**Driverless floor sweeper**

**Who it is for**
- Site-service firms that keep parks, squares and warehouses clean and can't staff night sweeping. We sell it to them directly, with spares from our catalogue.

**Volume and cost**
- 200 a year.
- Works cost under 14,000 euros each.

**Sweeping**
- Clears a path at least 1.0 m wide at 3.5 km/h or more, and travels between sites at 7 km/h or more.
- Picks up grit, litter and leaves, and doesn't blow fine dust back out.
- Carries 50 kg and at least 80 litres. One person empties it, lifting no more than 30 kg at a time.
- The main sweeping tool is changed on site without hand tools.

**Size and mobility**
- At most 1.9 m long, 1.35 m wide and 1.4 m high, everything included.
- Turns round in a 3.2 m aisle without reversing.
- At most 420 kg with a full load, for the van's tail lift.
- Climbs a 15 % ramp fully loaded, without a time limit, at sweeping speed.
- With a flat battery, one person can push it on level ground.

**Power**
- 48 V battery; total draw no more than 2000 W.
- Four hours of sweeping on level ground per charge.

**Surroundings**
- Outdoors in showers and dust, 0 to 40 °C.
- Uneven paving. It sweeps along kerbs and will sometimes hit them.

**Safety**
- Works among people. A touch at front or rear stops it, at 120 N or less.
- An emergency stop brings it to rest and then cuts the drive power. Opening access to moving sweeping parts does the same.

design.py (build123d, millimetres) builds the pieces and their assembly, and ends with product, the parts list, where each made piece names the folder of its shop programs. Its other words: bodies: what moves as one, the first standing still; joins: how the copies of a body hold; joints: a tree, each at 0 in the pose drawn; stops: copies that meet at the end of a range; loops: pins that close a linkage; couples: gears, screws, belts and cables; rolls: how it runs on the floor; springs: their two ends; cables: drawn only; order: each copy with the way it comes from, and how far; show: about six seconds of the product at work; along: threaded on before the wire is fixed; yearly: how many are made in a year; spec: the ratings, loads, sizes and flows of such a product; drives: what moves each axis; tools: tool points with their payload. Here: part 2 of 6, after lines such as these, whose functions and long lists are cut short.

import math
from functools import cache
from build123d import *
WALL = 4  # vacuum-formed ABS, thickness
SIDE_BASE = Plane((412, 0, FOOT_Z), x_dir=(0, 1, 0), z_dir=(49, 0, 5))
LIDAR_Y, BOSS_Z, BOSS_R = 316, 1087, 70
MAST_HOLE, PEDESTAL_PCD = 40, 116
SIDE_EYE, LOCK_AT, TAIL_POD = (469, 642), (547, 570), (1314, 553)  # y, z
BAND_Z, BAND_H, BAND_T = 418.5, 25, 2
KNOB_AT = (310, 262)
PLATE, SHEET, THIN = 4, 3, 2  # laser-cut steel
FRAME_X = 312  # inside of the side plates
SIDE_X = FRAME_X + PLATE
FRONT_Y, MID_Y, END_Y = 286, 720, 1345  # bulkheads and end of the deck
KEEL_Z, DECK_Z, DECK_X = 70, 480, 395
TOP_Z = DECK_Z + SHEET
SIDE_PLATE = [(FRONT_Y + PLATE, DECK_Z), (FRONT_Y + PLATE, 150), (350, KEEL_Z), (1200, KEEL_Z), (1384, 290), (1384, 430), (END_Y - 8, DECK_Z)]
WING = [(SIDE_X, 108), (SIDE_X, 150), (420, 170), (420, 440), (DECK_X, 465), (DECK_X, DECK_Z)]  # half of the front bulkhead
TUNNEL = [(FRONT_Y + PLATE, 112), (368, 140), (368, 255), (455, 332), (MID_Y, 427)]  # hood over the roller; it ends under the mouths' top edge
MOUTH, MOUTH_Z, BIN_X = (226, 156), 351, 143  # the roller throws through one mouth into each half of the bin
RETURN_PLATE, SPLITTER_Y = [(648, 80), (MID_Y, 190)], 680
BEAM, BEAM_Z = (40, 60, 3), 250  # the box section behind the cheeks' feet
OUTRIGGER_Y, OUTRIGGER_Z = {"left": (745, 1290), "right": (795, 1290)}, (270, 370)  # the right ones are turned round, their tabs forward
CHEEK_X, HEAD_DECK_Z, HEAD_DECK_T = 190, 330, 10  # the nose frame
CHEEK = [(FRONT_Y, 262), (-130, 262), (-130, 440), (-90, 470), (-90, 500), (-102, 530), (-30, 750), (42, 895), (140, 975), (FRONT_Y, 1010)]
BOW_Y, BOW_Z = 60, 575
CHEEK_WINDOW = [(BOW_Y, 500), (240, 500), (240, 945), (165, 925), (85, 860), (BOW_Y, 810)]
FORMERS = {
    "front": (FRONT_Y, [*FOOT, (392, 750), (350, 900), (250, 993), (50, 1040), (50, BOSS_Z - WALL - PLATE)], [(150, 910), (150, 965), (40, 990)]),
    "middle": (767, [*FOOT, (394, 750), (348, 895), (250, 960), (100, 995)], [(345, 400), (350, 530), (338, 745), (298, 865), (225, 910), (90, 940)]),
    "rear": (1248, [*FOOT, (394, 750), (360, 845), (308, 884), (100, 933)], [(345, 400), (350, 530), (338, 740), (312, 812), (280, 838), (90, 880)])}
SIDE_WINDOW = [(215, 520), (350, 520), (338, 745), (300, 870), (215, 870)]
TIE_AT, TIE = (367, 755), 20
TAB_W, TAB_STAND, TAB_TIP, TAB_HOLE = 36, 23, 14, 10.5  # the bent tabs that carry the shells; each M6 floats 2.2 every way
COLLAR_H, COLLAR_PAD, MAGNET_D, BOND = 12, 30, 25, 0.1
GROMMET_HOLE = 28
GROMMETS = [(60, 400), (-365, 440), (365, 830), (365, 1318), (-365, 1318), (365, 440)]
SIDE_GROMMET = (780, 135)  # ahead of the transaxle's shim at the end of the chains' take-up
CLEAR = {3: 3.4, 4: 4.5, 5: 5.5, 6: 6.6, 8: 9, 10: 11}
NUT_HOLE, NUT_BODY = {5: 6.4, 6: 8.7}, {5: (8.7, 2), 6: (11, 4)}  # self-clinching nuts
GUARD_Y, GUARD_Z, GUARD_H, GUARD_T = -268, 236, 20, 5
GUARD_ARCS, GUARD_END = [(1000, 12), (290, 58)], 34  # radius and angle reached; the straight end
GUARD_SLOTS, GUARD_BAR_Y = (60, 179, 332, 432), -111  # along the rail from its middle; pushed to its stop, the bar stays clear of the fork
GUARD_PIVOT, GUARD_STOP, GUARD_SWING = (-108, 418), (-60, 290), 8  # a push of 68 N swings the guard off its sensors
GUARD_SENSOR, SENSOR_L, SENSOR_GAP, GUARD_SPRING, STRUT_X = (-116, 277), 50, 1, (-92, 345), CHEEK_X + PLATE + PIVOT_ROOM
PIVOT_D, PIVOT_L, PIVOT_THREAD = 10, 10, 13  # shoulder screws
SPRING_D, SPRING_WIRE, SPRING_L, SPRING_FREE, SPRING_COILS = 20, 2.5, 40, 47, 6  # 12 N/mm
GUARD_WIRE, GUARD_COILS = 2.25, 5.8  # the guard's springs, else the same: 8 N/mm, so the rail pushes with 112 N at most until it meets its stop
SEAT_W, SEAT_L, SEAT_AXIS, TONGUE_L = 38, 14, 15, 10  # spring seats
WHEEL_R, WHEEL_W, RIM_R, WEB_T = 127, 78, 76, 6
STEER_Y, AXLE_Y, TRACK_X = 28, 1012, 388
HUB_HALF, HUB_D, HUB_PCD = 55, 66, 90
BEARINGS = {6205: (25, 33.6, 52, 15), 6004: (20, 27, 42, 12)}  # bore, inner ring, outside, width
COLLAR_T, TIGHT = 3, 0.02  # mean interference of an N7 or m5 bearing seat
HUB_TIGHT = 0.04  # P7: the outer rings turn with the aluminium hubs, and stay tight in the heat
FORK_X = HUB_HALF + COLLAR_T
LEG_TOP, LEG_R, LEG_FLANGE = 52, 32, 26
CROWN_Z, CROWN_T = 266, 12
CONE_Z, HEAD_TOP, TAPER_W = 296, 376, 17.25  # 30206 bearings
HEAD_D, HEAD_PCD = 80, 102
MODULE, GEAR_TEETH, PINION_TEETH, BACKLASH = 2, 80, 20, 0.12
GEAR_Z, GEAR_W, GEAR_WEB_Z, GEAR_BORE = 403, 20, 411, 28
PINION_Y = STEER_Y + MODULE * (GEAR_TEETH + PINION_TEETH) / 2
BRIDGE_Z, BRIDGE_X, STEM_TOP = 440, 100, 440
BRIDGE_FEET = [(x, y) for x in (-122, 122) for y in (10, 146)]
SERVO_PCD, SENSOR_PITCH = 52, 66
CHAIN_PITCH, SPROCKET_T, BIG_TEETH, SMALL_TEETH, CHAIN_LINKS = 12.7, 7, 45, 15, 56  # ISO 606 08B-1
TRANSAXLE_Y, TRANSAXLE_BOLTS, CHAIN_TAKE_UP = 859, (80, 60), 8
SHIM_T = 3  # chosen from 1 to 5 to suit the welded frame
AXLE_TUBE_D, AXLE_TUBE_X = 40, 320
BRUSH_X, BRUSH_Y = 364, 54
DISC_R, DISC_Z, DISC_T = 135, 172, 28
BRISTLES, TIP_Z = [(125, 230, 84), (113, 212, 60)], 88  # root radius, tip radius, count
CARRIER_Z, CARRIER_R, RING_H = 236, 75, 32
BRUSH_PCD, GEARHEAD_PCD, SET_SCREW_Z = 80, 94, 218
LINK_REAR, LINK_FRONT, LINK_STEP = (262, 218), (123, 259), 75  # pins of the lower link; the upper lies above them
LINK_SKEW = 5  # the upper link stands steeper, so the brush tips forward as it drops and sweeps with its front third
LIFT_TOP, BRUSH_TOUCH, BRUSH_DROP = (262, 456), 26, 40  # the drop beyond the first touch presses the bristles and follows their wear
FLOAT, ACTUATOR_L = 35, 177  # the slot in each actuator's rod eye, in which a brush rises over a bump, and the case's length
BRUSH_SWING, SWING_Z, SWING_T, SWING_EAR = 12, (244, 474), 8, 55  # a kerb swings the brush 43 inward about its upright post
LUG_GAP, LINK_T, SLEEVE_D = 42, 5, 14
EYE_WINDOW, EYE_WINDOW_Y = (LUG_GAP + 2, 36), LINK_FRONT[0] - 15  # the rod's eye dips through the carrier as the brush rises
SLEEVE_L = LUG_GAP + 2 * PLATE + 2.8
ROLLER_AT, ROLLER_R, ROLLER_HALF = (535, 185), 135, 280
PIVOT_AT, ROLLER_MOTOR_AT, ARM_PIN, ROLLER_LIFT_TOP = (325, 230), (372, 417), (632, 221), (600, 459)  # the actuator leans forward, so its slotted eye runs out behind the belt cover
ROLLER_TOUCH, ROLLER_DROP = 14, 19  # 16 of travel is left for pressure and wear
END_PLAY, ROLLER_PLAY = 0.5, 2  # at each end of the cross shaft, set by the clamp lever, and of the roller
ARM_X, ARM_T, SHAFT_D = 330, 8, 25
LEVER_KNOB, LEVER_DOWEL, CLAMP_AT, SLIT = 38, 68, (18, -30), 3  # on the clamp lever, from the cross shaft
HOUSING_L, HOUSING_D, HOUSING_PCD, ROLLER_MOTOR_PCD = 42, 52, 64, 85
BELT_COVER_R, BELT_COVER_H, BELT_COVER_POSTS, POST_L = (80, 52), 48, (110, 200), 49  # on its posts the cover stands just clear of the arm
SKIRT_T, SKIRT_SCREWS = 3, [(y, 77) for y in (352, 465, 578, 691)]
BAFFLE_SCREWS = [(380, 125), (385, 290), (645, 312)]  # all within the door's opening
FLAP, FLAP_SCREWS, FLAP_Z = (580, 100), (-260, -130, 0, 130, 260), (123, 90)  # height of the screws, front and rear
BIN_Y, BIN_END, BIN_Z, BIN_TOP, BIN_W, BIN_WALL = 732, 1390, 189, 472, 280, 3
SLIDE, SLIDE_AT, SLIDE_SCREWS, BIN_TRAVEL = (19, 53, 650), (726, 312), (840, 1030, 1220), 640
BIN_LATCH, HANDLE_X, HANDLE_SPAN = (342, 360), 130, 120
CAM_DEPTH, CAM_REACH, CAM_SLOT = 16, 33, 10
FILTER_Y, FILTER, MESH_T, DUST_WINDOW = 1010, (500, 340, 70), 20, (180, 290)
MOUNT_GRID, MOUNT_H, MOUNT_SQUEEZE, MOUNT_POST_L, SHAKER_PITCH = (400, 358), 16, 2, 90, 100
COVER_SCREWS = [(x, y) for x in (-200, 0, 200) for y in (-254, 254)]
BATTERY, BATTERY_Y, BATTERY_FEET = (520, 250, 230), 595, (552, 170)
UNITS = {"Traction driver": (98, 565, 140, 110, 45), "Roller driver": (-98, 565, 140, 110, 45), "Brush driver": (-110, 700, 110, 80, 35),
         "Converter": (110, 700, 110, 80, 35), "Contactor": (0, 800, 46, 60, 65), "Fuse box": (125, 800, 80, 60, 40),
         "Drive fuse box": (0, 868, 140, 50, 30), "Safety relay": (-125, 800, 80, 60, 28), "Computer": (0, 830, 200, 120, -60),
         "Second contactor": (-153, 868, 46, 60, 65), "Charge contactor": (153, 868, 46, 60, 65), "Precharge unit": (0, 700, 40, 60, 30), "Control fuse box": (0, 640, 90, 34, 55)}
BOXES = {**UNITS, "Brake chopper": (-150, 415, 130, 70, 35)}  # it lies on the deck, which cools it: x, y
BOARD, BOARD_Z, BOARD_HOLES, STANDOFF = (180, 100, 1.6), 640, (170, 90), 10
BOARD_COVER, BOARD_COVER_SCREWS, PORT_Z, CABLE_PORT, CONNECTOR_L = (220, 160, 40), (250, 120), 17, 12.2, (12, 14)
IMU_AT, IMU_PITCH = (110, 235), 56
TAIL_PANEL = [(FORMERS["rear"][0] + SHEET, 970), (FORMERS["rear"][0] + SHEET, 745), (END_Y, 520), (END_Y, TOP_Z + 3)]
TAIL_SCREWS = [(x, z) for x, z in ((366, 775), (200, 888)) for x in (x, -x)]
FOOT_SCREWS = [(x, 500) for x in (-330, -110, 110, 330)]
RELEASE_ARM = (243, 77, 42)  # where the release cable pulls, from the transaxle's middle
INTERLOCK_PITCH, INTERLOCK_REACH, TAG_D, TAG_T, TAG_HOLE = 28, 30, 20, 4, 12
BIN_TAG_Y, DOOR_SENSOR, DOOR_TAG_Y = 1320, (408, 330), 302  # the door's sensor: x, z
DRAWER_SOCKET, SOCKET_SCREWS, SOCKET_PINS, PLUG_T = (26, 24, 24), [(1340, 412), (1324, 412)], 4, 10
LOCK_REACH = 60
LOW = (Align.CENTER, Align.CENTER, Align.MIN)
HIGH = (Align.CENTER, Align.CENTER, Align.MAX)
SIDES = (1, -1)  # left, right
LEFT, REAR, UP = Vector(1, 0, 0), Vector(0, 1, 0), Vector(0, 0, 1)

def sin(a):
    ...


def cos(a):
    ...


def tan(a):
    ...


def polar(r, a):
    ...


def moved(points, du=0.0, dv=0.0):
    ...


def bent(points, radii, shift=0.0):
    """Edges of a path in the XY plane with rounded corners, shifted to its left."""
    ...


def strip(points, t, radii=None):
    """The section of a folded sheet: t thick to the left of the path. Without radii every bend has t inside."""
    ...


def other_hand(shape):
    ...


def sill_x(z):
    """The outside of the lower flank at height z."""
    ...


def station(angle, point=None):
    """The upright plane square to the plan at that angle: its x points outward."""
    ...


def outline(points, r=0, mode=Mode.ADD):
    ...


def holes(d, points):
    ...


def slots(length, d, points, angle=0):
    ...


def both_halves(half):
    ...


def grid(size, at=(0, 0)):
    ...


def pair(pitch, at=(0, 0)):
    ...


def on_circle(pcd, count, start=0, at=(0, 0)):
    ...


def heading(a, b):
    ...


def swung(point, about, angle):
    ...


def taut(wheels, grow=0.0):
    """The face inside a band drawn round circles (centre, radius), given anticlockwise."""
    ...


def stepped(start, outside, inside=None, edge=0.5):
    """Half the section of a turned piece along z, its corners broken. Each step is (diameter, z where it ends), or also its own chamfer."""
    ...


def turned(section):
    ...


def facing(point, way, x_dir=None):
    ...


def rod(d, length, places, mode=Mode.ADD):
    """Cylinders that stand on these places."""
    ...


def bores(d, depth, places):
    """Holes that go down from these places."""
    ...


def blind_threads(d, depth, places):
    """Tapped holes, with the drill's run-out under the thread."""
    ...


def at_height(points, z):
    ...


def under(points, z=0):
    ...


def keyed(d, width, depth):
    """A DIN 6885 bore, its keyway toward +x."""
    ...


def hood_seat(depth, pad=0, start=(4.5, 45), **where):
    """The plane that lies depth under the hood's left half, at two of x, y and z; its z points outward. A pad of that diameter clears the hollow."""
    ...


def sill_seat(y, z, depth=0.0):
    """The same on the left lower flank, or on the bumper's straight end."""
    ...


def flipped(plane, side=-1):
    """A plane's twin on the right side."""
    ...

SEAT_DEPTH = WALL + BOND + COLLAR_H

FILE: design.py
def shell_tabs():
    """The left half's tabs: the plate, the shell that it carries, the seat, and the plate's face that the tab turns away from."""
    def hood_tab(plate, y, way, shell, **where):
        far = y + SHEET * (way < 0)
        start = (3.2 if y < 500 else y / 160 + 1.2 * (y < 1000), 70 if "x" in where else 25)
        return plate, shell, hood_seat(SEAT_DEPTH, MAGNET_D if shell == "side panel" else COLLAR_PAD, start, y=far + way * (SHEET + TAB_STAND), **where), Plane((0, far, 0), z_dir=REAR * way)

    def sill_tab(y, z, way, shell):
        far = y + PLATE * (way < 0)
        return "bulkhead", shell, sill_seat(far + way * (PLATE + TAB_STAND), z, SEAT_DEPTH), Plane((0, far, 0), z_dir=REAR * way)

    front, middle, rear = [former[0] for former in FORMERS.values()]
    cheek, chin = Plane((CHEEK_X + PLATE, 0, 0), z_dir=-LEFT), station(14)
    chin = Plane(chin.origin - chin.x_dir * (SEAT_DEPTH + BOND) + UP * (BAND_Z - 2), z_dir=chin.x_dir)
    return [*[("cheek", "nose", hood_seat(SEAT_DEPTH, COLLAR_PAD, (1.5, 65), x=CHEEK_X - TAB_STAND, z=z), cheek) for z in (600, 860)],
            ("cheek", "bumper", chin, cheek), *[sill_tab(FRONT_Y, z, -1, "bumper") for z in (192, 350)], sill_tab(FRONT_Y, 414, 1, "flank's nose"),
            hood_tab("bow", BOW_Y, 1, "front flank", z=BOW_Z), *[hood_tab("front", front, -1, "front flank", z=z) for z in (570, 860)],
            hood_tab("front", front, 1, "roof", x=150), hood_tab("middle", middle, -1, "roof", x=170), hood_tab("rear", rear, -1, "roof", x=170),
            hood_tab("middle", middle, -1, "shoulder strip", z=905), hood_tab("rear", rear, -1, "shoulder strip", z=805),
            *[hood_tab("middle", middle, -1, "side panel", z=z) for z in (570, 800)], *[hood_tab("rear", rear, -1, "side panel", z=z) for z in (570, 690)]]


TABS = shell_tabs()
BY_MAGNET = {"side panel": "side panel", "flank's nose": "lower flank"}  # no driver reaches behind the lower flank's nose


def tab(seat, face, t, drilled=True):
    """A tab folded from a plate t thick, its outside on the seat."""
    out = (seat.z_dir - face.z_dir * seat.z_dir.dot(face.z_dir)).normalized()
    way = Vector(-seat.z_dir.dot(face.z_dir), seat.z_dir.dot(out))
    corner = way * (-(seat.origin - face.origin).dot(face.z_dir) / way.Y)
    with BuildPart() as part:
        with BuildSketch(Plane(seat.origin, x_dir=out, z_dir=out.cross(face.z_dir))):
            add(strip([tuple(p) for p in (corner - Vector(48, 0), corner, way * TAB_TIP)], t))
        extrude(amount=TAB_W / 2, both=True)
        if drilled:
            bores(TAB_HOLE, t, [seat.location])
    return part.part


def tabs_of(plate, t, sides=SIDES):
    return [tab(flipped(seat, s), flipped(face, s), t, shell not in BY_MAGNET) for owner, shell, seat, face in TABS if owner == plate for s in sides]


# ---------------------------------------------------------------- the welded frame, S235
def unit_screws(name):
    x, z, width, height, _ = BOXES[name]
    return grid((width + 16, height - 30), (x, z)) if height > 100 else pair(width + 16, (x, z))


def make_side_plate():
    lowered = swung(ROLLER_MOTOR_AT, PIVOT_AT, -ROLLER_DROP)
    with BuildPart() as part:
        with BuildSketch(Plane.YZ):
            outline(SIDE_PLATE)
            slots(4 * ROLLER_R, 2 * ROLLER_R + 10, [(ROLLER_AT[0], ROLLER_AT[1] - ROLLER_R + 5)], 90)
            add(taut([(ROLLER_MOTOR_AT, 58), (lowered, 58), ((lowered[0], DECK_Z + 10), 58), ((ROLLER_MOTOR_AT[0], DECK_Z + 10), 58)]), mode=Mode.SUBTRACT)
            slots(160, 26 + 2 * CHAIN_TAKE_UP, [(TRANSAXLE_Y, WHEEL_R - 59)], 90)
            slots(CLEAR[8] + 2 * CHAIN_TAKE_UP, CLEAR[8], grid(TRANSAXLE_BOLTS, (TRANSAXLE_Y, WHEEL_R)))  # the transaxle slides to tension the chains
            holes(AXLE_TUBE_D + 0.4, [(AXLE_Y, WHEEL_R)])
            holes(SHAFT_D + 3, [PIVOT_AT])
            holes(16.2, [ROLLER_LIFT_TOP])
            holes(CLEAR[5], [(y, SLIDE_AT[1]) for y in SLIDE_SCREWS])
            holes(GROMMET_HOLE, [SIDE_GROMMET])
            holes(4, SOCKET_SCREWS)
            holes(NUT_HOLE[6], BAFFLE_SCREWS)
            slots(34, 14, moved(SKIRT_SCREWS, 0, -10), 90)  # room for the skirt's nuts
            holes(24, [(OUTRIGGER_Y["left"][0] + PLATE + TAB_STAND, z) for z in OUTRIGGER_Z])  # the driver's ways to the flank screws
            slots(76, 24, [(OUTRIGGER_Y["left"][1] + PLATE / 2, z) for z in OUTRIGGER_Z])
            with Locations((BIN_END + THIN - CAM_DEPTH - CAM_SLOT / 2 + 0.1, BIN_LATCH[1])):  # the mouth seal holds the cam against the rear edge
                Rectangle(CAM_SLOT, 64, mode=Mode.SUBTRACT)
        extrude(amount=PLATE)
    return part.part


DOOR_SENSOR_SEAT = facing((DOOR_SENSOR[0], FRONT_Y + PLATE, DOOR_SENSOR[1]), REAR, UP)


def make_front_bulkhead():
    def inside(z, depth):
        return sill_x(z) - depth, z

    low, high, near = KNOB_AT[1] - 42, KNOB_AT[1] + 42, CAM_DEPTH - 0.5
    with BuildPart() as part:
        with BuildSketch(Plane.XZ.offset(-FRONT_Y)):
            outline(both_halves(WING))
            outline([(400, low), inside(low, WALL + 0.05), inside(high, WALL + 0.05), (400, high)])  # the door shuts on this nose
            outline([inside(z, depth) for z, depth in ((low + 10, near), (high - 10, near), (high - 10, near + CAM_SLOT), (low + 10, near + CAM_SLOT))], mode=Mode.SUBTRACT)
            holes(NUT_HOLE[6], [(x, FLAP_Z[0]) for x in FLAP_SCREWS])
        extrude(amount=-PLATE)
        add(tabs_of("bulkhead", PLATE))
        bores(NUT_HOLE[5], PLATE, on(DOOR_SENSOR_SEAT, pair(INTERLOCK_PITCH)))
    return part.part


def make_mid_bulkhead():
    with BuildPart() as part:
        with BuildSketch(Plane.XZ.offset(-MID_Y)):
            outline(both_halves([(FRAME_X, KEEL_Z), (FRAME_X, DECK_Z)]))
            with Locations(*pair(2 * BIN_X, (0, MOUTH_Z))):
                RectangleRounded(*MOUTH, 6, mode=Mode.SUBTRACT)
            holes(NUT_HOLE[6], [(x, FLAP_Z[1]) for x in FLAP_SCREWS])
        extrude(amount=-PLATE)
    return part.part


def make_tunnel_hood():
    with BuildPart() as part:
        with BuildSketch(Plane.YZ):
            add(strip([(TUNNEL[0][0] + 0.6, TUNNEL[0][1]), *TUNNEL[1:]], THIN))
        extrude(amount=FRAME_X, both=True)
    return part.part


GUIDE_W = FRAME_X - BIN_X - MOUTH[0] / 2


def make_mouth_guide():
    """It stands across the tunnel's corner at 45 degrees; its top edge follows the hood."""
    half, rise = GUIDE_W / cos(45) / 2, GUIDE_W * tan(heading(*TUNNEL[-2:]))
    low, high = MOUTH_Z - MOUTH[1] / 2, TUNNEL[-1][1] - 1
    with BuildPart() as part:
        with BuildSketch():
            outline([(THIN - half, low), (half - THIN, low), (half - THIN, high - 1), (THIN - half, high - rise)])
        extrude(amount=THIN)
    return part.part


def make_mouth_splitter():
    """A wedge in front of the web between the two mouths."""
    foot, top = BIN_X - MOUTH[0] / 2, TUNNEL[-1][1] - (MID_Y - SPLITTER_Y) * tan(heading(*TUNNEL[-2:]))
    with BuildPart() as part:
        with BuildSketch(Plane.XY.offset(MOUTH_Z - MOUTH[1] / 2)):
            add(strip([(-foot, MID_Y - 1.2), (0, SPLITTER_Y), (foot, MID_Y - 1.2)], THIN))
        extrude(amount=round(top - MOUTH_Z + MOUTH[1] / 2) - 1)
    return part.part


def make_return_plate():
    """What falls short of the mouths slides down it, back into the roller."""
    with BuildPart() as part:
        with BuildSketch():
            Rectangle(2 * FRAME_X, round(math.dist(*RETURN_PLATE)), align=(Align.CENTER, Align.MAX))
        extrude(amount=THIN)
    return part.part


def make_cross_beam():
    """It takes the front wheel's load from the cheeks to the side plates."""
    w, h, wall = BEAM
    with BuildPart() as part:
        with BuildSketch(Plane.YZ):
            RectangleRounded(w, h, 2 * wall)
            RectangleRounded(w - 2 * wall, h - 2 * wall, wall, mode=Mode.SUBTRACT)
        extrude(amount=FRAME_X, both=True)
        bores(4, wall, under([(0, 0)], -h / 2))  # vent
    return part.part


LOCK_SEAT = Plane(hood_seat(WALL, y=LOCK_AT[0], z=LOCK_AT[1], start=(5, 15)).origin, x_dir=REAR, z_dir=SIDE_BASE.z_dir)
POST_SEAT = LOCK_SEAT.offset(-LOCK_REACH)
POST_SCREWS = [(355, LOCK_AT[0] + dy) for dy in (-13, 13)]


def make_deck():
    with BuildPart() as part:
        with BuildSketch(Plane.YZ):
            add(strip([(FRONT_Y, DECK_Z), (END_Y, DECK_Z), (END_Y, TAIL_PANEL[2][1] - 6)], SHEET))
        extrude(amount=DECK_X, both=True)
        with BuildSketch(Plane.XY.offset(DECK_Z)):
            with Locations(*pair(2 * BIN_X, (0, FILTER_Y))):
                RectangleRounded(*DUST_WINDOW, 15)
            with Locations(*GROMMETS):
                Circle(GROMMET_HOLE / 2)
            with Locations(*grid(BATTERY_FEET, (0, BATTERY_Y)), *grid(MOUNT_GRID, (0, FILTER_Y)), *moved(COVER_SCREWS, 0, FILTER_Y), *both_halves(POST_SCREWS)):
                Circle(NUT_HOLE[6] / 2)
            with Locations(*unit_screws("Brake chopper"), *[point for s in SIDES for point in pair(INTERLOCK_PITCH, (s * BIN_X, BIN_TAG_Y - INTERLOCK_REACH))]):
                Circle(NUT_HOLE[5] / 2)
            with Locations(*pair(2 * BIN_X, (0, BIN_TAG_Y))):
                Circle(TAG_D / 2)  # the sensors read through these
        extrude(amount=SHEET, mode=Mode.SUBTRACT)
        bores(NUT_HOLE[5], SHEET, [facing((x, END_Y, z), REAR) for x, z in FOOT_SCREWS])
    return part.part


OUTRIGGER_SEATS = [Plane((seat.origin.X, PLATE / 2 + TAB_STAND, seat.origin.Z), x_dir=REAR, z_dir=seat.z_dir) for seat in (sill_seat(MID_Y, z, SEAT_DEPTH) for z in OUTRIGGER_Z)]


def make_outrigger():
    with BuildPart() as part:
        with BuildSketch(Plane.XZ):
            outline([(SIDE_X, 225), (420, 245), (420, 400), (DECK_X, 450), (DECK_X, DECK_Z), (SIDE_X, DECK_Z)])
            holes(30, [(360, 430)])
        extrude(amount=PLATE / 2, both=True)
        add([tab(seat, Plane((0, -PLATE / 2, 0), z_dir=REAR), PLATE) for seat in OUTRIGGER_SEATS])
    return part.part


def make_left_cheek():
    with BuildPart() as part:
        with BuildSketch(Plane.YZ.offset(CHEEK_X)):
            outline(CHEEK)
            outline(CHEEK_WINDOW, 15, Mode.SUBTRACT)
        extrude(amount=PLATE)
        add(tabs_of("cheek", PLATE, [1]))
        for d, points in ((8, [GUARD_PIVOT, GUARD_STOP]), (12, [GUARD_SENSOR])):
            bores(d, PLATE, [facing((CHEEK_X + PLATE, *point), LEFT) for point in points])
    return part.part


def make_right_cheek():
    return other_hand(make_left_cheek())


def make_steering_deck():
    with BuildPart() as part:
        with BuildSketch():
            outline(both_halves([(CHEEK_X, -60), (CHEEK_X, FRONT_Y)]))
            holes(HEAD_D + 0.4, [(0, STEER_Y)])
            holes(CLEAR[8], on_circle(HEAD_PCD, 6, at=(0, STEER_Y)))
            holes(8, BRIDGE_FEET)
            holes(4, pair(IMU_PITCH, IMU_AT))
        extrude(amount=HEAD_DECK_T)
    return part.part


def make_nose_bow():
    with BuildPart() as part:
        with BuildSketch(Plane.XZ.offset(-BOW_Y)):
            outline(both_halves([(385, BOW_Z - 30), (376, BOW_Z + 30)]))
        extrude(amount=-SHEET)
        add(tabs_of("bow", SHEET))
    return part.part


def former(which):
    y, half, window = FORMERS[which]
    with BuildPart() as part:
        with BuildSketch(Plane.XZ.offset(-y)):
            outline(both_halves(half))
        extrude(amount=-SHEET)
        add(tabs_of(which, SHEET))
        with BuildSketch(Plane.XZ.offset(-y)):
            outline(both_halves(window), 20)
        extrude(amount=-SHEET, mode=Mode.SUBTRACT)
    return part.part


def make_front_former():
    with BuildPart() as part:
        add(former("front"))
        with BuildSketch(Plane.XZ.offset(-FRONT_Y)):
            for s in SIDES:
                outline([(s * x, z) for x, z in SIDE_WINDOW], 20)
            with Locations(*[point for name in UNITS for point in unit_screws(name)], *grid(BOARD_COVER_SCREWS, (0, BOARD_Z))):
                Circle(NUT_HOLE[5] / 2)
            with Locations(*grid(BOARD_HOLES, (0, BOARD_Z))):
                Circle(4.2 / 2)
        extrude(amount=-SHEET, mode=Mode.SUBTRACT)
    return part.part


def make_middle_former():
    return former("middle")


def make_rear_former():
    with BuildPart() as part:
        add(former("rear"))
        bores(NUT_HOLE[5], SHEET, [facing((x, TAIL_PANEL[0][0], z), REAR) for x, z in TAIL_SCREWS])
    return part.part


TIE_L = FORMERS["middle"][0] - FRONT_Y - SHEET


def make_tie_tube():
    with BuildPart() as part:
        with BuildSketch():
            RectangleRounded(TIE, TIE, 3)
            RectangleRounded(TIE - 3, TIE - 3, 1.5, mode=Mode.SUBTRACT)
        extrude(amount=TIE_L)
        bores(4, 3, [facing((-TIE / 2, 0, TIE_L / 2), -LEFT)])  # vent
    return part.part


def make_mast_shelf():
    with BuildPart() as part:
        with BuildSketch():
            Circle(BOSS_R - 4)
            Circle(MAST_HOLE / 2, mode=Mode.SUBTRACT)
            holes(NUT_HOLE[6], on_circle(PEDESTAL_PCD, 4, 45))
        extrude(amount=PLATE)
    return part.part


def make_lock_post():
    way = Vector(-POST_SEAT.z_dir.Z, POST_SEAT.z_dir.X)
    hole = Vector(POST_SEAT.origin.X, POST_SEAT.origin.Z)
    corner = hole - way * ((hole.Y - TOP_Z) / way.Y)
    with BuildPart() as part:
        with BuildSketch(Plane.XZ.offset(-LOCK_AT[0])):
            add(strip([(POST_SCREWS[0][0] - 13, TOP_Z), tuple(corner), tuple(hole + way * 14)], PLATE))
        extrude(amount=25, both=True)
        bores(CLEAR[6], PLATE, at_height(POST_SCREWS, TOP_Z + PLATE))
        bores(NUT_HOLE[6], PLATE, [POST_SEAT.location])
    return part.part


# ---------------------------------------------------------------- guard rail
def guard_path():
    """Corners of the rail's outside, from the right end to the left, and their radii."""
    (r1, a1), (r2, a2) = GUARD_ARCS
    apex, reach = (0, GUARD_Y - r1 * (1 / cos(a1) - 1)), r2 * tan((a2 - a1) / 2)
    corner = moved([polar(r1 * tan(a1) + 5 + reach, a1)], *apex)[0]
    end = moved([polar(reach + GUARD_END, a2)], *corner)[0]
    return [(-end[0], end[1]), (-corner[0], corner[1]), apex, corner, end], [r2, r1, r2]

def make_guard_rail():
    line = Wire(bent(*guard_path()))
    spots = [0.5 + s * along / line.length for along in GUARD_SLOTS for s in SIDES]
    with BuildPart() as part:
        with BuildSketch():
            add(strip(guard_path()[0], GUARD_T, guard_path()[1]))
        extrude(amount=GUARD_H / 2, both=True)
        for u in spots:
            with BuildSketch(Plane(line @ u, x_dir=line % u, z_dir=UP.cross(line % u))):
                SlotOverall(14, 5)
            extrude(amount=2 * GUARD_T, both=True, mode=Mode.SUBTRACT)
    return part.part


def make_guard_bar():
    (x, y), angle = guard_path()[0][-1], GUARD_ARCS[1][1]
    with BuildPart() as part:
        with BuildSketch(Plane.XZ):
            Rectangle(2 * (x - GUARD_T / sin(angle) - (y - GUARD_BAR_Y) / tan(angle)), GUARD_H)
        extrude(amount=-PLATE)
    return part.part


def make_guard_strut():
    """It hangs on a pivot behind the bumper; the ends of its slot stop it both ways."""
    r, low, high = GUARD_ARCS[0][0] - GUARD_T, GUARD_Z - GUARD_H / 2, GUARD_Z + GUARD_H / 2
    nose = GUARD_Y + GUARD_T + r - math.sqrt(r ** 2 - (STRUT_X + PLATE) ** 2)
    ends, top, flag = (GUARD_STOP, swung(GUARD_STOP, GUARD_PIVOT, -GUARD_SWING)), GUARD_PIVOT[1] + 16, GUARD_SENSOR[0] - 7
    with BuildPart() as part:
        with BuildSketch(Plane.YZ):
            outline([(nose, low), (GUARD_BAR_Y, low), (GUARD_BAR_Y, high), (-70, high), (-42, 272), (-42, 306), (-90, 325), (-90, top), (flag, top), (flag, 266), (-140, high), (nose, high)])
            holes(PIVOT_D + 2, [GUARD_PIVOT])
            slots(math.dist(*ends) + PIVOT_D, PIVOT_D + 1, [(Vector(ends[0]) + Vector(ends[1])) / 2], heading(*ends))
        extrude(amount=PLATE)
    return part.part


def make_spring_seat():
    """The spring stands on y = 0, round the tongue."""
    with BuildPart() as part:
        with BuildSketch():
            outline([(-SEAT_AXIS, 0), (-SEAT_AXIS, -SEAT_L), (SEAT_W - SEAT_AXIS, -SEAT_L), (SEAT_W - SEAT_AXIS, 0), (6.5, 0), (5, TONGUE_L), (-5, TONGUE_L), (-6.5, 0)])
        extrude(amount=PLATE / 2, both=True)
    return part.part


def make_return_spring():
    return make_ring(SPRING_D - 2 * SPRING_WIRE, SPRING_D, SPRING_L)


def make_guard_spring():
    return make_ring(SPRING_D - 2 * GUARD_WIRE, SPRING_D, SPRING_L)


def make_shoulder_screw():
    """Its shoulder stands on z = 0."""
    with BuildPart() as part:
        revolve(stepped(-PIVOT_THREAD, [(8, 0), (PIVOT_D - 0.02, PIVOT_L, 0), (16, PIVOT_L + 7)]), Axis.Z)
        with BuildSketch(Plane.XY.offset(PIVOT_L + 7)):
            RegularPolygon(2.5, 6, major_radius=False)
        extrude(amount=-4, mode=Mode.SUBTRACT)
    return part.part


def make_guard_sensor():
    """An M12 x 1 barrel; its face is on z = 0."""
    return turned(stepped(-SENSOR_L, [(9, 8 - SENSOR_L), (12, 0)]))


# ---------------------------------------------------------------- wheels and axles
def make_wheel():
    with BuildPart() as part:
        Cylinder(WHEEL_R, WHEEL_W)
        chamfer(part.edges().filter_by(GeomType.CIRCLE), 5)
        Cylinder(RIM_R, WHEEL_W, mode=Mode.SUBTRACT)
        with BuildSketch():
            Circle(RIM_R)
            Circle(HUB_D / 2 + 0.1, mode=Mode.SUBTRACT)
            holes(CLEAR[8], on_circle(HUB_PCD, 4, 45))
        extrude(amount=WEB_T / 2, both=True)
    return part.part


HUB_SEAT = HUB_HALF - BEARINGS[6205][3]
HUB_BACK = SPROCKET_T - HUB_HALF
WHEEL_HOLES = [Location(p) for p in at_height(on_circle(HUB_PCD, 4, 45), -WEB_T / 2)]
SPROCKET_HOLES = under(on_circle(HUB_PCD, 4), HUB_BACK)


def hub_section():
    return stepped(-HUB_HALF, [(HUB_D, HUB_BACK), (110, -WEB_T / 2), (HUB_D, HUB_HALF, 2)], [(52 - HUB_TIGHT, -HUB_SEAT), (46, HUB_SEAT), (52 - HUB_TIGHT, HUB_HALF)])


def make_hub():
    with BuildPart() as part:
        revolve(hub_section(), Axis.Z)
        blind_threads(8, 18, WHEEL_HOLES + SPROCKET_HOLES)
    return part.part


def bush_section(outside, bore, length):
    return stepped(0, [(outside, length)], [(bore, length)], 0.3)


def hub_spacer_section():
    return bush_section(32, 25.2, 2 * HUB_SEAT)


def make_hub_spacer():
    return turned(hub_spacer_section())


def make_hub_collar():
    with BuildPart() as part:
        with BuildSketch():
            Circle(16.5)
            Circle(25.3 / 2, mode=Mode.SUBTRACT)
        extrude(amount=COLLAR_T)
    return part.part


def m20_end(shoulder, length=29):
    """A relief and an M20 thread."""
    return [(16.4, shoulder + 5, 0), (20, shoulder + length, 1.8)]


AXLE_END = FORK_X + 2 * PLATE


def front_axle_section():
    return stepped(-AXLE_END - 12, [(35, -AXLE_END, 1), (24.98, AXLE_END - 2, 1), *m20_end(AXLE_END - 2, 28)])


def make_front_axle():
    with BuildPart() as part:
        revolve(front_axle_section(), Axis.Z)
        bores(6, 40, [facing((20, 0, -AXLE_END - 6), LEFT)])  # for a tommy bar
    return part.part


def stub_axle_section():
    return stepped(-HUB_HALF - 50, [(31.8, -HUB_HALF), (24.98, HUB_HALF + 1.5, 1), *m20_end(HUB_HALF + 1.5, 27.5)])


def make_stub_axle():
    return turned(stub_axle_section())


def make_axle_tube():
    with BuildPart() as part:
        with BuildSketch():
            Circle(AXLE_TUBE_D / 2)
            Circle(AXLE_TUBE_D / 2 - PLATE, mode=Mode.SUBTRACT)
        extrude(amount=AXLE_TUBE_X, both=True)
        bores(4, 8, [facing((AXLE_TUBE_D / 2, 0, 0), LEFT)])  # vent
    return part.part


def ball_row(size, play=0.0, mode=Mode.ADD):
    bore, _, outside, width = BEARINGS[size]
    with Locations((0, 0, width / 2)):
        Torus((bore + outside) / 4, 0.15 * (outside - bore) + play, mode=mode)


def make_inner_ring(size):
    bore, ring, _, width = BEARINGS[size]
    with BuildPart() as part:
        revolve(stepped(0, [(ring, width, 0)], [(bore, width, 0.6)]), Axis.Z)
        ball_row(size)
    return part.part


def make_outer_ring(size):
    _, ring, outside, width = BEARINGS[size]
    with BuildPart() as part:
        revolve(stepped(0, [(outside, width, 0.6)], [(ring + 0.4, width, 0)]), Axis.Z)
        ball_row(size, 0.1, Mode.SUBTRACT)
    return part.part


# ---------------------------------------------------------------- fork and steering
def make_fork_leg():
    """A tapered channel; z is outward, y up from the axle."""
    top, low = (LEG_TOP, CROWN_Z - WHEEL_R), (LEG_R, -22)
    with BuildPart() as part:
        with BuildSketch():
            outline(both_halves([top, low, (LEG_R - 10, -36)]))
            holes(25.3, [(0, 0)])
        extrude(amount=PLATE)
        for s in SIDES:
            along = Vector(s * (top[0] - low[0]), top[1] - low[1]).normalized()
            start, out = Vector(s * low[0], low[1]) + along * 4, along.cross(UP) * s
            with BuildSketch(Plane(start, x_dir=out, z_dir=out.cross(UP))):
                add(strip([(-5, 0), (10, 0), (10, LEG_FLANGE)], PLATE))
            extrude(amount=math.dist(top, low) - 6, dir=along)
    return part.part


def make_axle_plate():
    with BuildPart() as part:
        with BuildSketch():
            RectangleRounded(46, 56, 4)
            Circle(25.3 / 2, mode=Mode.SUBTRACT)
        extrude(amount=PLATE)
    return part.part


def make_fork_crown():
    with BuildPart() as part:
        with BuildSketch():
            RectangleRounded(2 * (FORK_X + LEG_FLANGE + 2), 2 * LEG_TOP + 28, 12)
            Circle(30.3 / 2, mode=Mode.SUBTRACT)
        extrude(amount=CROWN_T)
    return part.part


STEM_KEY = (8, 7, 32, (HEAD_TOP + GEAR_WEB_Z) / 2 - 1.5)  # DIN 6885: width, height, length; its middle


def stem_section():
    return stepped(CROWN_Z + 1, [(30, CROWN_Z + CROWN_T), (40, CONE_Z, 1), (30 + TIGHT, CONE_Z + TAPER_W, 0), (29.97, HEAD_TOP - 1), (GEAR_BORE - 0.05, GEAR_WEB_Z - 1.5), *m20_end(GEAR_WEB_Z - 1.5, STEM_TOP - GEAR_WEB_Z + 1.5)])


def key_place(key, shaft_d):
    """The floor of a keyseat that opens toward +x."""
    return Plane((shaft_d / 2 - key[1] / 2 - 0.5, 0, key[3]), x_dir=UP, z_dir=LEFT)


def make_key(key):
    with BuildPart() as part:
        with BuildSketch():
            SlotOverall(key[2], key[0])
        extrude(amount=key[1])
    return part.part


def make_stem():
    with BuildPart() as part:
        revolve(stem_section(), Axis.Z)
        add(key_place(STEM_KEY, GEAR_BORE) * make_key(STEM_KEY), mode=Mode.SUBTRACT)
    return part.part


HEAD_FOOT, HEAD_FLANGE, HEAD_RIM = CONE_Z - 10, HEAD_DECK_Z - 10, HEAD_TOP + 9


def head_section():
    return stepped(HEAD_FOOT, [(HEAD_D, HEAD_FLANGE), (120, HEAD_DECK_Z), (HEAD_D, HEAD_RIM)], [(62 - TIGHT, CONE_Z + TAPER_W), (55, HEAD_TOP - TAPER_W), (62 - TIGHT, HEAD_RIM)])


def make_steering_head():
    with BuildPart() as part:
        revolve(head_section(), Axis.Z)
        bores(8, 10, at_height(on_circle(HEAD_PCD, 6), HEAD_DECK_Z))
    return part.part


def make_taper_cone():
    return turned(Plane.XZ * Face(Wire.make_polygon([(15, 0.6), (15.6, 0), (21, 0), (21, 2), (28.5, 2), (24.9, 16), (15, 16)])))


def make_taper_cup():
    return turned(Plane.XZ * Face(Wire.make_polygon([(28.25, 3.25), (31, 3.25), (31, TAPER_W - 0.6), (30.4, TAPER_W), (24.65, TAPER_W)])))


def make_shaft_seal(shaft):
    return turned(stepped(0, [(62, 7)], [(shaft + 0.1, 2), (54, 7)], 0.3))


def gear_outline(teeth):
    """Involute teeth of 20 degrees, the first on +x."""
    pitch_r = MODULE * teeth / 2
    base, root, tip = pitch_r * cos(20), pitch_r - 1.25 * MODULE, pitch_r + MODULE

    def half(r):
        roll = math.acos(min(base / r, 1))
        return math.degrees((math.pi * MODULE / 2 - BACKLASH) / (2 * pitch_r) + tan(20) - math.radians(20) - math.tan(roll) + roll)

    radii, edges = [max(base, root), pitch_r, tip], []
    for a in (360 * k / teeth for k in range(teeth)):
        for s in SIDES:
            edges.append(Edge.make_three_point_arc(*[polar(r, a + s * half(r)) for r in radii]))
            if base > root:
                edges.append(Edge.make_line(polar(root, a + s * half(root)), polar(base, a + s * half(base))))
        edges.append(Edge.make_three_point_arc(*[polar(tip, a + s * half(tip)) for s in (-1, 0, 1)]))
        edges.append(Edge.make_three_point_arc(*[polar(root, a + turn) for turn in (half(root), 180 / teeth, 360 / teeth - half(root))]))
    return Face(Wire(edges))


def gear_section():
    top = GEAR_Z + GEAR_W
    return stepped(HEAD_TOP, [(42, GEAR_Z), (MODULE * (GEAR_TEETH + 2), top, 0)], [(GEAR_BORE, GEAR_WEB_Z), (138, top)])


def make_steering_gear():
    with BuildPart() as part:
        with BuildSketch(Plane.XY.offset(HEAD_TOP)):
            add(gear_outline(GEAR_TEETH))
            keyed(GEAR_BORE, STEM_KEY[0], 3.3)
        extrude(amount=GEAR_Z + GEAR_W - HEAD_TOP)
        revolve(gear_section(), Axis.Z, mode=Mode.INTERSECT)
    return part.part


PINION_SCREW = facing((0, 14, GEAR_Z + GEAR_W + 6.5), REAR)


def pinion_section():
    return stepped(GEAR_Z - 1, [(MODULE * (PINION_TEETH + 2), GEAR_Z + GEAR_W + 1, 0), (28, BRIDGE_Z - PLATE - 1)], [(14, BRIDGE_Z - PLATE - 1)])


def make_steering_pinion():
    with BuildPart() as part:
        with BuildSketch(Plane.XY.offset(GEAR_Z - 1)):
            add(gear_outline(PINION_TEETH))
            keyed(14, 5, 2.3)
        extrude(amount=BRIDGE_Z - GEAR_Z)
        revolve(pinion_section(), Axis.Z, mode=Mode.INTERSECT)
        bores(5, 10, [PINION_SCREW])
    return part.part


def make_motor_bridge():
    deck, y = HEAD_DECK_Z + HEAD_DECK_T, (STEER_Y + PINION_Y) / 2
    with BuildPart() as part:
        with BuildSketch(Plane.XZ.offset(-y)):
            add(strip(both_halves([(-BRIDGE_X - 36, deck), (PLATE - BRIDGE_X, deck), (PLATE - BRIDGE_X, BRIDGE_Z - PLATE)]), PLATE))
        extrude(amount=88, both=True)
        bores(44, PLATE, [(0, STEER_Y, BRIDGE_Z)])
        bores(40.2, PLATE, [(0, PINION_Y, BRIDGE_Z)])
        bores(CLEAR[5], PLATE, at_height(on_circle(SERVO_PCD, 4, 45, (0, PINION_Y)), BRIDGE_Z))
        bores(4, PLATE, at_height(pair(SENSOR_PITCH, (0, STEER_Y)), BRIDGE_Z))
        bores(CLEAR[8], PLATE, at_height(BRIDGE_FEET, deck + PLATE))
    return part.part


def make_servo():
    """Flange on z = 0, the shaft below it."""
    with BuildPart() as part:
        Cylinder(20, 3, align=HIGH)
        Cylinder(31, 70, align=LOW)
        with BuildSketch(Plane.XY.offset(70)):
            RectangleRounded(60, 60, 8)
        extrude(amount=125)
        with Locations((0, 38, 165)):
            Box(36, 16, 44)  # power and bus plugs
        bores(14.2, 23, [(0, 0, 20)])
        bores(5, 10, under(on_circle(SERVO_PCD, 4, 45)))
    return part.part


def make_motor_shaft(d, length, key, inside=20):
    """A bought motor's shaft with its key; it stands out toward -z."""
    with BuildPart() as part:
        rod(d - 0.02, length + inside - 0.1, [(0, 0, -length)])
        with BuildSketch(Plane((d / 2 - 3, 0, 3 + key / 2 - length), x_dir=UP, z_dir=LEFT)):
            SlotOverall(key, 4.98)
        extrude(amount=5)
    return part.part


def make_angle_sensor():
    with BuildPart() as part:
        with BuildSketch():
            SlotOverall(SENSOR_PITCH + 16, 20)
            holes(CLEAR[4], pair(SENSOR_PITCH))
        extrude(amount=4)
        Cylinder(26, 20, align=LOW)
        bores(40, 5, [(0, 0, 5)])
    return part.part


# ---------------------------------------------------------------- traction
FLANGE_X = FRAME_X - SHIM_T
TRANSAXLE_SCREWS = [facing((s * FLANGE_X, y, z), LEFT * s) for s in SIDES for y, z in grid(TRANSAXLE_BOLTS)]
SPROCKET_X = TRACK_X - HUB_HALF


def make_transaxle():
    with BuildPart() as part:
        with BuildSketch(Plane.YZ):
            Circle(22)
        extrude(amount=FLANGE_X - 1, both=True)
        with BuildSketch(Plane.YZ.offset(FLANGE_X - 12), Plane.YZ.offset(-FLANGE_X)):
            RectangleRounded(TRANSAXLE_BOLTS[0] + 22, TRANSAXLE_BOLTS[1] + 22, 11)
        extrude(amount=12)
        with BuildSketch(Plane.YZ.offset(-60)):
            add(taut([((0, 0), 55), ((77, 0), 53)]))
        extrude(amount=50)
        rod(110, 120, [facing((-60, 0, 0), LEFT)])  # differential
        rod(104, 200, [facing((-10, 77, 0), LEFT)])  # motor
        rod(88, 50, [facing((190, 77, 0), LEFT)])  # brake and encoder
        with Locations(RELEASE_ARM[:2]):
            Box(6, 16, RELEASE_ARM[2] + 6, align=LOW)  # the brake's release arm
        with Locations((150, -32, 8)):
            Box(60, 30, 40)  # terminal box
        bores(25.2, 40, [facing((s * FRAME_X, 0, 0), LEFT * s) for s in SIDES])
        bores(8, 12, TRANSAXLE_SCREWS)
    return part.part


def make_transaxle_shim():
    """It is pushed up round the output shaft."""
    with BuildPart() as part:
        with BuildSketch():
            RectangleRounded(TRANSAXLE_BOLTS[0] + 22, TRANSAXLE_BOLTS[1] + 22, 4)
            slots(128, 28, [(0, 50)], 90)
            holes(CLEAR[8], grid(TRANSAXLE_BOLTS))
        extrude(amount=SHIM_T / 2, both=True)
    return part.part


def make_transaxle_shaft():
    with BuildPart() as part:
        revolve(stepped(FRAME_X - 39.9 - SPROCKET_X, [(25, 0), (19.98, 24.5)]), Axis.Z)
        add(key_place((6, 6, 18, 12), 20) * make_key((5.98, 6, 18)))
        bores(8, 18, [(0, 0, 24.5)])
    return part.part


def pitch_radius(teeth, pitch=CHAIN_PITCH):
    return teeth * pitch / (2 * math.pi)


def sprocket_outline(teeth):
    r = pitch_radius(teeth)
    with BuildSketch() as sketch:
        Circle(r + 3.5)
        with PolarLocations(r, teeth):
            Circle(4.3, mode=Mode.SUBTRACT)
            Polygon((-2.1, 3.7), (-2.1, -3.7), (4.5, -6.6), (4.5, 6.6), align=None, mode=Mode.SUBTRACT)
    return sketch.sketch


def make_wheel_sprocket():
    with BuildPart() as part:
        with BuildSketch():
            add(sprocket_outline(BIG_TEETH))
            Circle(HUB_D / 2 + 0.1, mode=Mode.SUBTRACT)
            holes(CLEAR[8], on_circle(HUB_PCD, 4))
        extrude(amount=SPROCKET_T)
    return part.part


def make_drive_sprocket():
    with BuildPart() as part:
        extrude(sprocket_outline(SMALL_TEETH), amount=SPROCKET_T)
        Cylinder(22, 25, align=LOW)
        with BuildSketch():
            Circle(40)
            keyed(20, 6, 2.8)
        extrude(amount=25, mode=Mode.INTERSECT)
    return part.part


def make_chain():
    wheels = [((0, 0), pitch_radius(BIG_TEETH)), ((TRANSAXLE_Y - AXLE_Y, 0), pitch_radius(SMALL_TEETH))]
    line = taut(wheels).outer_wire()
    first = line.param_at_point((wheels[0][1], 0))
    pins = [line @ ((first + k / CHAIN_LINKS) % 1) for k in range(CHAIN_LINKS)]
    with BuildPart() as part:
        with BuildSketch() as plates:
            add(taut(wheels, 4))
            add(taut(wheels, -4), mode=Mode.SUBTRACT)
            with Locations(*pins):
                Circle(5.9)
        for s in SIDES:
            extrude(Pos(0, 0, s * 3.9) * plates.sketch, amount=s * 3.2)
        with Locations(*pins):
            Cylinder(4.25, 7.8)
    return part.part


# ---------------------------------------------------------------- side brushes; z = 0 is the floor, the brush's axis is z
def make_side_brush():
    with BuildPart() as part:
        with BuildSketch(Plane.XY.offset(DISC_Z)):
            Circle(DISC_R)
            Circle(20.1, mode=Mode.SUBTRACT)
            holes(CLEAR[8], on_circle(BRUSH_PCD, 4, 45))
        extrude(amount=DISC_T)
        bores(2 * BRISTLES[1][0] - 16, DISC_T - 8, under([(0, 0)], DISC_Z))
        for root, tip, count in BRISTLES:
            tuft = Solid.extrude(Face.make_rect(2.4, 1.7, Plane((root - 1, 0, DISC_Z + 1))), (tip - root, 0, TIP_Z - DISC_Z - 1))
            with PolarLocations(0, count, 180 / count):
                add(tuft)
    return part.part


DISC_TOP = DISC_Z + DISC_T
BRUSH_HUB_SCREW = facing((0, 20, SET_SCREW_Z), REAR)


def brush_hub_section():
    return stepped(DISC_TOP - 5, [(40, DISC_TOP), (100, DISC_TOP + 12), (40, CARRIER_Z - 4)], [(15, CARRIER_Z - 4)])


def make_brush_hub():
    with BuildPart() as part:
        with BuildSketch(Plane.XY.offset(DISC_Z)):
            Circle(60)
            keyed(15, 5, 2.3)
            holes(8, on_circle(BRUSH_PCD, 4, 45))
        extrude(amount=CARRIER_Z - DISC_Z)
        revolve(brush_hub_section(), Axis.Z, mode=Mode.INTERSECT)
        bores(6, 15, [BRUSH_HUB_SCREW])
    return part.part


def make_carrier_plate():
    with BuildPart() as part:
        with BuildSketch():
            Circle(CARRIER_R + 3)
            Rectangle(LUG_GAP + 2 * PLATE, LINK_FRONT[0] + 18 - BRUSH_Y, align=(Align.CENTER, Align.MIN))
            Circle(34.3 / 2, mode=Mode.SUBTRACT)
            holes(CLEAR[6], on_circle(GEARHEAD_PCD, 4, 45))
            with Locations((0, EYE_WINDOW_Y - BRUSH_Y)):
                RectangleRounded(*EYE_WINDOW, 2, mode=Mode.SUBTRACT)
        extrude(amount=PLATE)
    return part.part


def make_guard_ring():
    """The anti-tangle ring, with the hole for the set screw's key."""
    with BuildPart() as part:
        Cylinder(CARRIER_R, RING_H, align=HIGH)
        Cylinder(CARRIER_R - SHEET, RING_H, align=HIGH, mode=Mode.SUBTRACT)
        bores(12, 10, [facing((CARRIER_R, 0, SET_SCREW_Z - CARRIER_Z), LEFT)])
    return part.part


LINK_L = math.dist(LINK_REAR, LINK_FRONT)
FRONT_PINS = [LINK_FRONT, (LINK_FRONT[0], LINK_FRONT[1] + LINK_STEP)]  # lower and upper
REAR_PINS = [LINK_REAR, *moved([polar(LINK_L, heading(LINK_FRONT, LINK_REAR) - LINK_SKEW)], *FRONT_PINS[1])]


def make_carrier_lug():
    (y, z), foot = LINK_FRONT, CARRIER_Z + PLATE
    with BuildPart() as part:
        with BuildSketch(Plane.YZ):
            outline([(y - 20, foot), (y + 18, foot), (y + 18, z + LINK_STEP), (y - 18, z + LINK_STEP)])
            with Locations((y, z + LINK_STEP)):
                Circle(18)
            holes(SLEEVE_D + 2, FRONT_PINS)
        extrude(amount=PLATE / 2, both=True)
    return part.part


POST_Y = LINK_REAR[0]
POST_FRONT, POST_BACK, POST_WALL = -22, 16, FRONT_Y - POST_Y  # from the post's axis


def make_anchor_lug():
    """Two of them, the head and the web make the upright post that carries the links and the actuator."""
    front, back, low = POST_Y + POST_FRONT, POST_Y + POST_BACK, LINK_REAR[1] - 18
    with BuildPart() as part:
        with BuildSketch(Plane.YZ):
            outline([(back, low), (back, SWING_Z[1]), (front, SWING_Z[1]), (front, low + 8), (front + 8, low)])
            holes(SLEEVE_D + 2, REAR_PINS)
            holes(CLEAR[10], [LIFT_TOP])
            holes(18, [(LINK_REAR[0], 350)])  # the driver's way to the bumper screw
        extrude(amount=PLATE / 2, both=True)
    return part.part


def make_post_head():
    """x is outward. Its two heels stop on the bulkhead, and its ear takes the spring."""
    half, seat = LUG_GAP / 2 + PLATE, POST_WALL - SEAT_L - SPRING_L
    heel = (POST_WALL - half * sin(BRUSH_SWING)) / cos(BRUSH_SWING)
    ear = moved([(15, 0), (5.5, 0), (4, TONGUE_L), (-4, TONGUE_L), (-5.5, 0), (-15, 0), (-15, -SEAT_L), (25, -SEAT_L)], -SWING_EAR, seat)
    with BuildPart() as part:
        with BuildSketch():
            outline([(half, POST_FRONT), (half, POST_WALL), (half - 8, POST_WALL), (-half, heel), (-half, -2), *ear, (-12, POST_FRONT)])
            holes(8, [(0, 0)])
        extrude(amount=SWING_T / 2, both=True)
    return part.part


def make_post_web():
    with BuildPart() as part:
        with BuildSketch():
            outline(both_halves([(LUG_GAP / 2, POST_FRONT), (LUG_GAP / 2, POST_BACK)]))
            holes(8, [(0, 0)])
        extrude(amount=SWING_T)
    return part.part


def make_swing_lug():
    with BuildPart() as part:
        with BuildSketch():
            Circle(14)
            Rectangle(28, POST_WALL, align=(Align.CENTER, Align.MIN))
            holes(PIVOT_D + 2, [(0, 0)])
        extrude(amount=PLATE)
    return part.part


def make_link_bar():
    with BuildPart() as part:
        with BuildSketch():
            SlotCenterToCenter(LINK_L, 28)
            holes(10.3, pair(LINK_L))
        extrude(amount=LINK_T)
    return part.part


def sleeve_section(length):
    return bush_section(SLEEVE_D - 0.04, 10.2, length)


def make_link_sleeve():
    return turned(sleeve_section(SLEEVE_L))


def make_eye_sleeve():
    return turned(sleeve_section(LUG_GAP))


def make_plain_bush(bore, outside, flange, flange_t):
    """The flange stands on z = 0."""
    return turned(stepped(-PLATE, [(outside, 0), (flange, flange_t)], [(bore + 0.04, flange_t)], 0.2))


def make_brush_motor():
    with BuildPart() as part:
        Cylinder(17, 4, align=HIGH)
        with BuildSketch():
            RectangleRounded(82, 82, 6)
        extrude(amount=66)
        Cylinder(40, 172, align=LOW)
        fillet(part.edges().sort_by(Axis.Z)[-1], 8)
        rod(14, 10, [(0, 0, 172)])  # gland
        bores(15.2, 24, [(0, 0, 20)])
        bores(6, 12, under(on_circle(GEARHEAD_PCD, 4, 45)))
    return part.part


def cross_eye(slot=0):
    with BuildPart() as part:
        with BuildSketch(Plane.YZ):
            with Locations((0, slot / 2)):
                SlotOverall(slot + 22, 22, rotation=90) if slot else Circle(11)
        extrude(amount=LUG_GAP / 2 - 0.2, both=True)
        with Locations((0, 0, slot + 8)):
            Box(20, 16, 16)
        with BuildSketch(Plane.YZ):
            with Locations((0, slot / 2)):
                SlotOverall(slot + SLEEVE_D + 0.06, SLEEVE_D + 0.06, rotation=90) if slot else Circle(SLEEVE_D / 2 + 0.03)
        extrude(amount=LUG_GAP, both=True, mode=Mode.SUBTRACT)
    return part.part


def make_actuator_case():
    """Its eye at the origin, the rod along +z."""
    with BuildPart() as part:
        add(cross_eye())
        with BuildSketch(Plane.XY.offset(16)):
            add(taut([((0, 0), 19), ((0, 37), 19)]))
        extrude(amount=28)
        rod(30, ACTUATOR_L - 44, [(0, 0, 44)])
        rod(36, 92, [(0, 37, 44)])
        bores(20.1, 130, [(0, 0, ACTUATOR_L)])
    return part.part


def make_actuator_rod():
    """The pin hangs in the slot's outer end: the rod lifts the brush and sets its depth, but the floor can push it up."""
    with BuildPart() as part:
        add(cross_eye(FLOAT))
        rod(20, 140, [(0, 0, FLOAT + 14)])
    return part.part


# ---------------------------------------------------------------- roller
def from_pivot(point):
    return point[0] - PIVOT_AT[0], point[1] - PIVOT_AT[1]


BELT_WAY = heading(ROLLER_AT, ROLLER_MOTOR_AT)
MOTOR_SCREWS = on_circle(ROLLER_MOTOR_PCD, 4, BELT_WAY + 45, ROLLER_MOTOR_AT)
BELT_COVER_SCREWS = moved([polar(along, BELT_WAY) for along in BELT_COVER_POSTS], *ROLLER_AT)
HOUSING_SCREWS = on_circle(HOUSING_PCD, 4, 45, ROLLER_AT)
ROLLER_LOW, HOUSING_ROOM = swung(ROLLER_AT, PIVOT_AT, -ROLLER_DROP), 82


def arm_blank(rounds):
    with BuildSketch() as sketch:
        add(taut([(from_pivot(point), r) for point, r in rounds]))
        holes(HOUSING_D + 0.3, [from_pivot(ROLLER_AT)])
        holes(CLEAR[6], map(from_pivot, HOUSING_SCREWS))
    return sketch.sketch


def make_idler_arm():
    """The shaft's end and a dowel locate it on the clamp lever, and one knob holds it: it comes off through the door."""
    with BuildPart() as part:
        with BuildSketch(Plane.YZ):
            add(arm_blank([(PIVOT_AT, 24), (ROLLER_AT, 43)]))
            add(taut([((0, 0), 23), ((0, LEVER_DOWEL), 14)]))
            holes(SHAFT_D, [(0, 0)])
            holes(CLEAR[8], [(0, LEVER_KNOB)])
            holes(8.1, [(0, LEVER_DOWEL)])
        extrude(amount=ARM_T)
    return part.part


def make_drive_arm():
    with BuildPart() as part:
        with BuildSketch(Plane.YZ):
            add(arm_blank([(PIVOT_AT, 24), (ROLLER_AT, BELT_COVER_R[0] + 4), (ARM_PIN, 18), (ROLLER_MOTOR_AT, BELT_COVER_R[1] + 4)]))
            holes(SHAFT_D + 0.3, [(0, 0)])  # the cross shaft is welded in
            holes(6, map(from_pivot, BELT_COVER_SCREWS))
            slots(30, 22, [from_pivot(ROLLER_MOTOR_AT)], BELT_WAY)
            slots(14, CLEAR[6], map(from_pivot, MOTOR_SCREWS), BELT_WAY)  # the motor slides to tension the belt
            holes(10, [from_pivot(ARM_PIN)])
        extrude(amount=ARM_T)
    return part.part


SHAFT_HALF, COLLAR_X = ARM_X + ARM_T + 5, SIDE_X + 1.5 + END_PLAY
LEVER_T = ARM_X - COLLAR_X
CLAMP_SCREW = facing((LEVER_T / 2, *CLAMP_AT), REAR)


def make_cross_shaft():
    with BuildPart() as part:
        Cylinder(SHAFT_D / 2, 2 * SHAFT_HALF, rotation=(0, 90, 0))
    return part.part


def lever_blank():
    jaw, foot = CLAMP_AT[0], CLAMP_AT[1] - 9
    with BuildPart() as part:
        with BuildSketch(Plane.YZ):
            add(taut([((0, 0), 23), ((0, LEVER_DOWEL), 14)]))
            outline(both_halves([(jaw, foot), (jaw, 0)]))
            holes(SHAFT_D, [(0, 0)])
            holes(8, [(0, LEVER_KNOB)])
            holes(8 - TIGHT, [(0, LEVER_DOWEL)])
        extrude(amount=LEVER_T)
    return part.part


def make_clamp_lever():
    """It is clamped on the cross shaft with the roller lying level on the floor, and with the end play set."""
    with BuildPart() as part:
        add(lever_blank())
        Box(3 * LEVER_T, SLIT, 50, align=HIGH, mode=Mode.SUBTRACT)
        bores(6, 2 * CLAMP_AT[0], [CLAMP_SCREW])
        bores(CLEAR[6], CLAMP_AT[0], [CLAMP_SCREW])
    return part.part


def shaft_collar_section():
    return bush_section(34, SHAFT_D + 0.2, ARM_X - COLLAR_X)


def make_shaft_collar():
    return turned(shaft_collar_section())


LIFT_BOSS_L = ARM_X + ARM_T - SIDE_X


def lift_boss_section(bore=10):
    return stepped(-3, [(16, 0), (25, LIFT_BOSS_L)], [(bore, LIFT_BOSS_L, 0)])


def make_lift_boss():
    """Welded to the side plate and tapped, so the actuator's pivot needs no nut."""
    return turned(lift_boss_section())


SPINDLE_SEAT, HOUSING_FLANGE = BEARINGS[6004][3], HOUSING_L - ARM_T


def housing_section():
    return stepped(0, [(HOUSING_D, HOUSING_FLANGE - 9), (76, HOUSING_FLANGE), (HOUSING_D, HOUSING_L)], [(42 - TIGHT, SPINDLE_SEAT), (37, HOUSING_L - SPINDLE_SEAT), (42 - TIGHT, HOUSING_L)])


def make_bearing_housing():
    with BuildPart() as part:
        revolve(housing_section(), Axis.Z)
        bores(6, 9, at_height(on_circle(HOUSING_PCD, 4, 45), HOUSING_FLANGE))
    return part.part
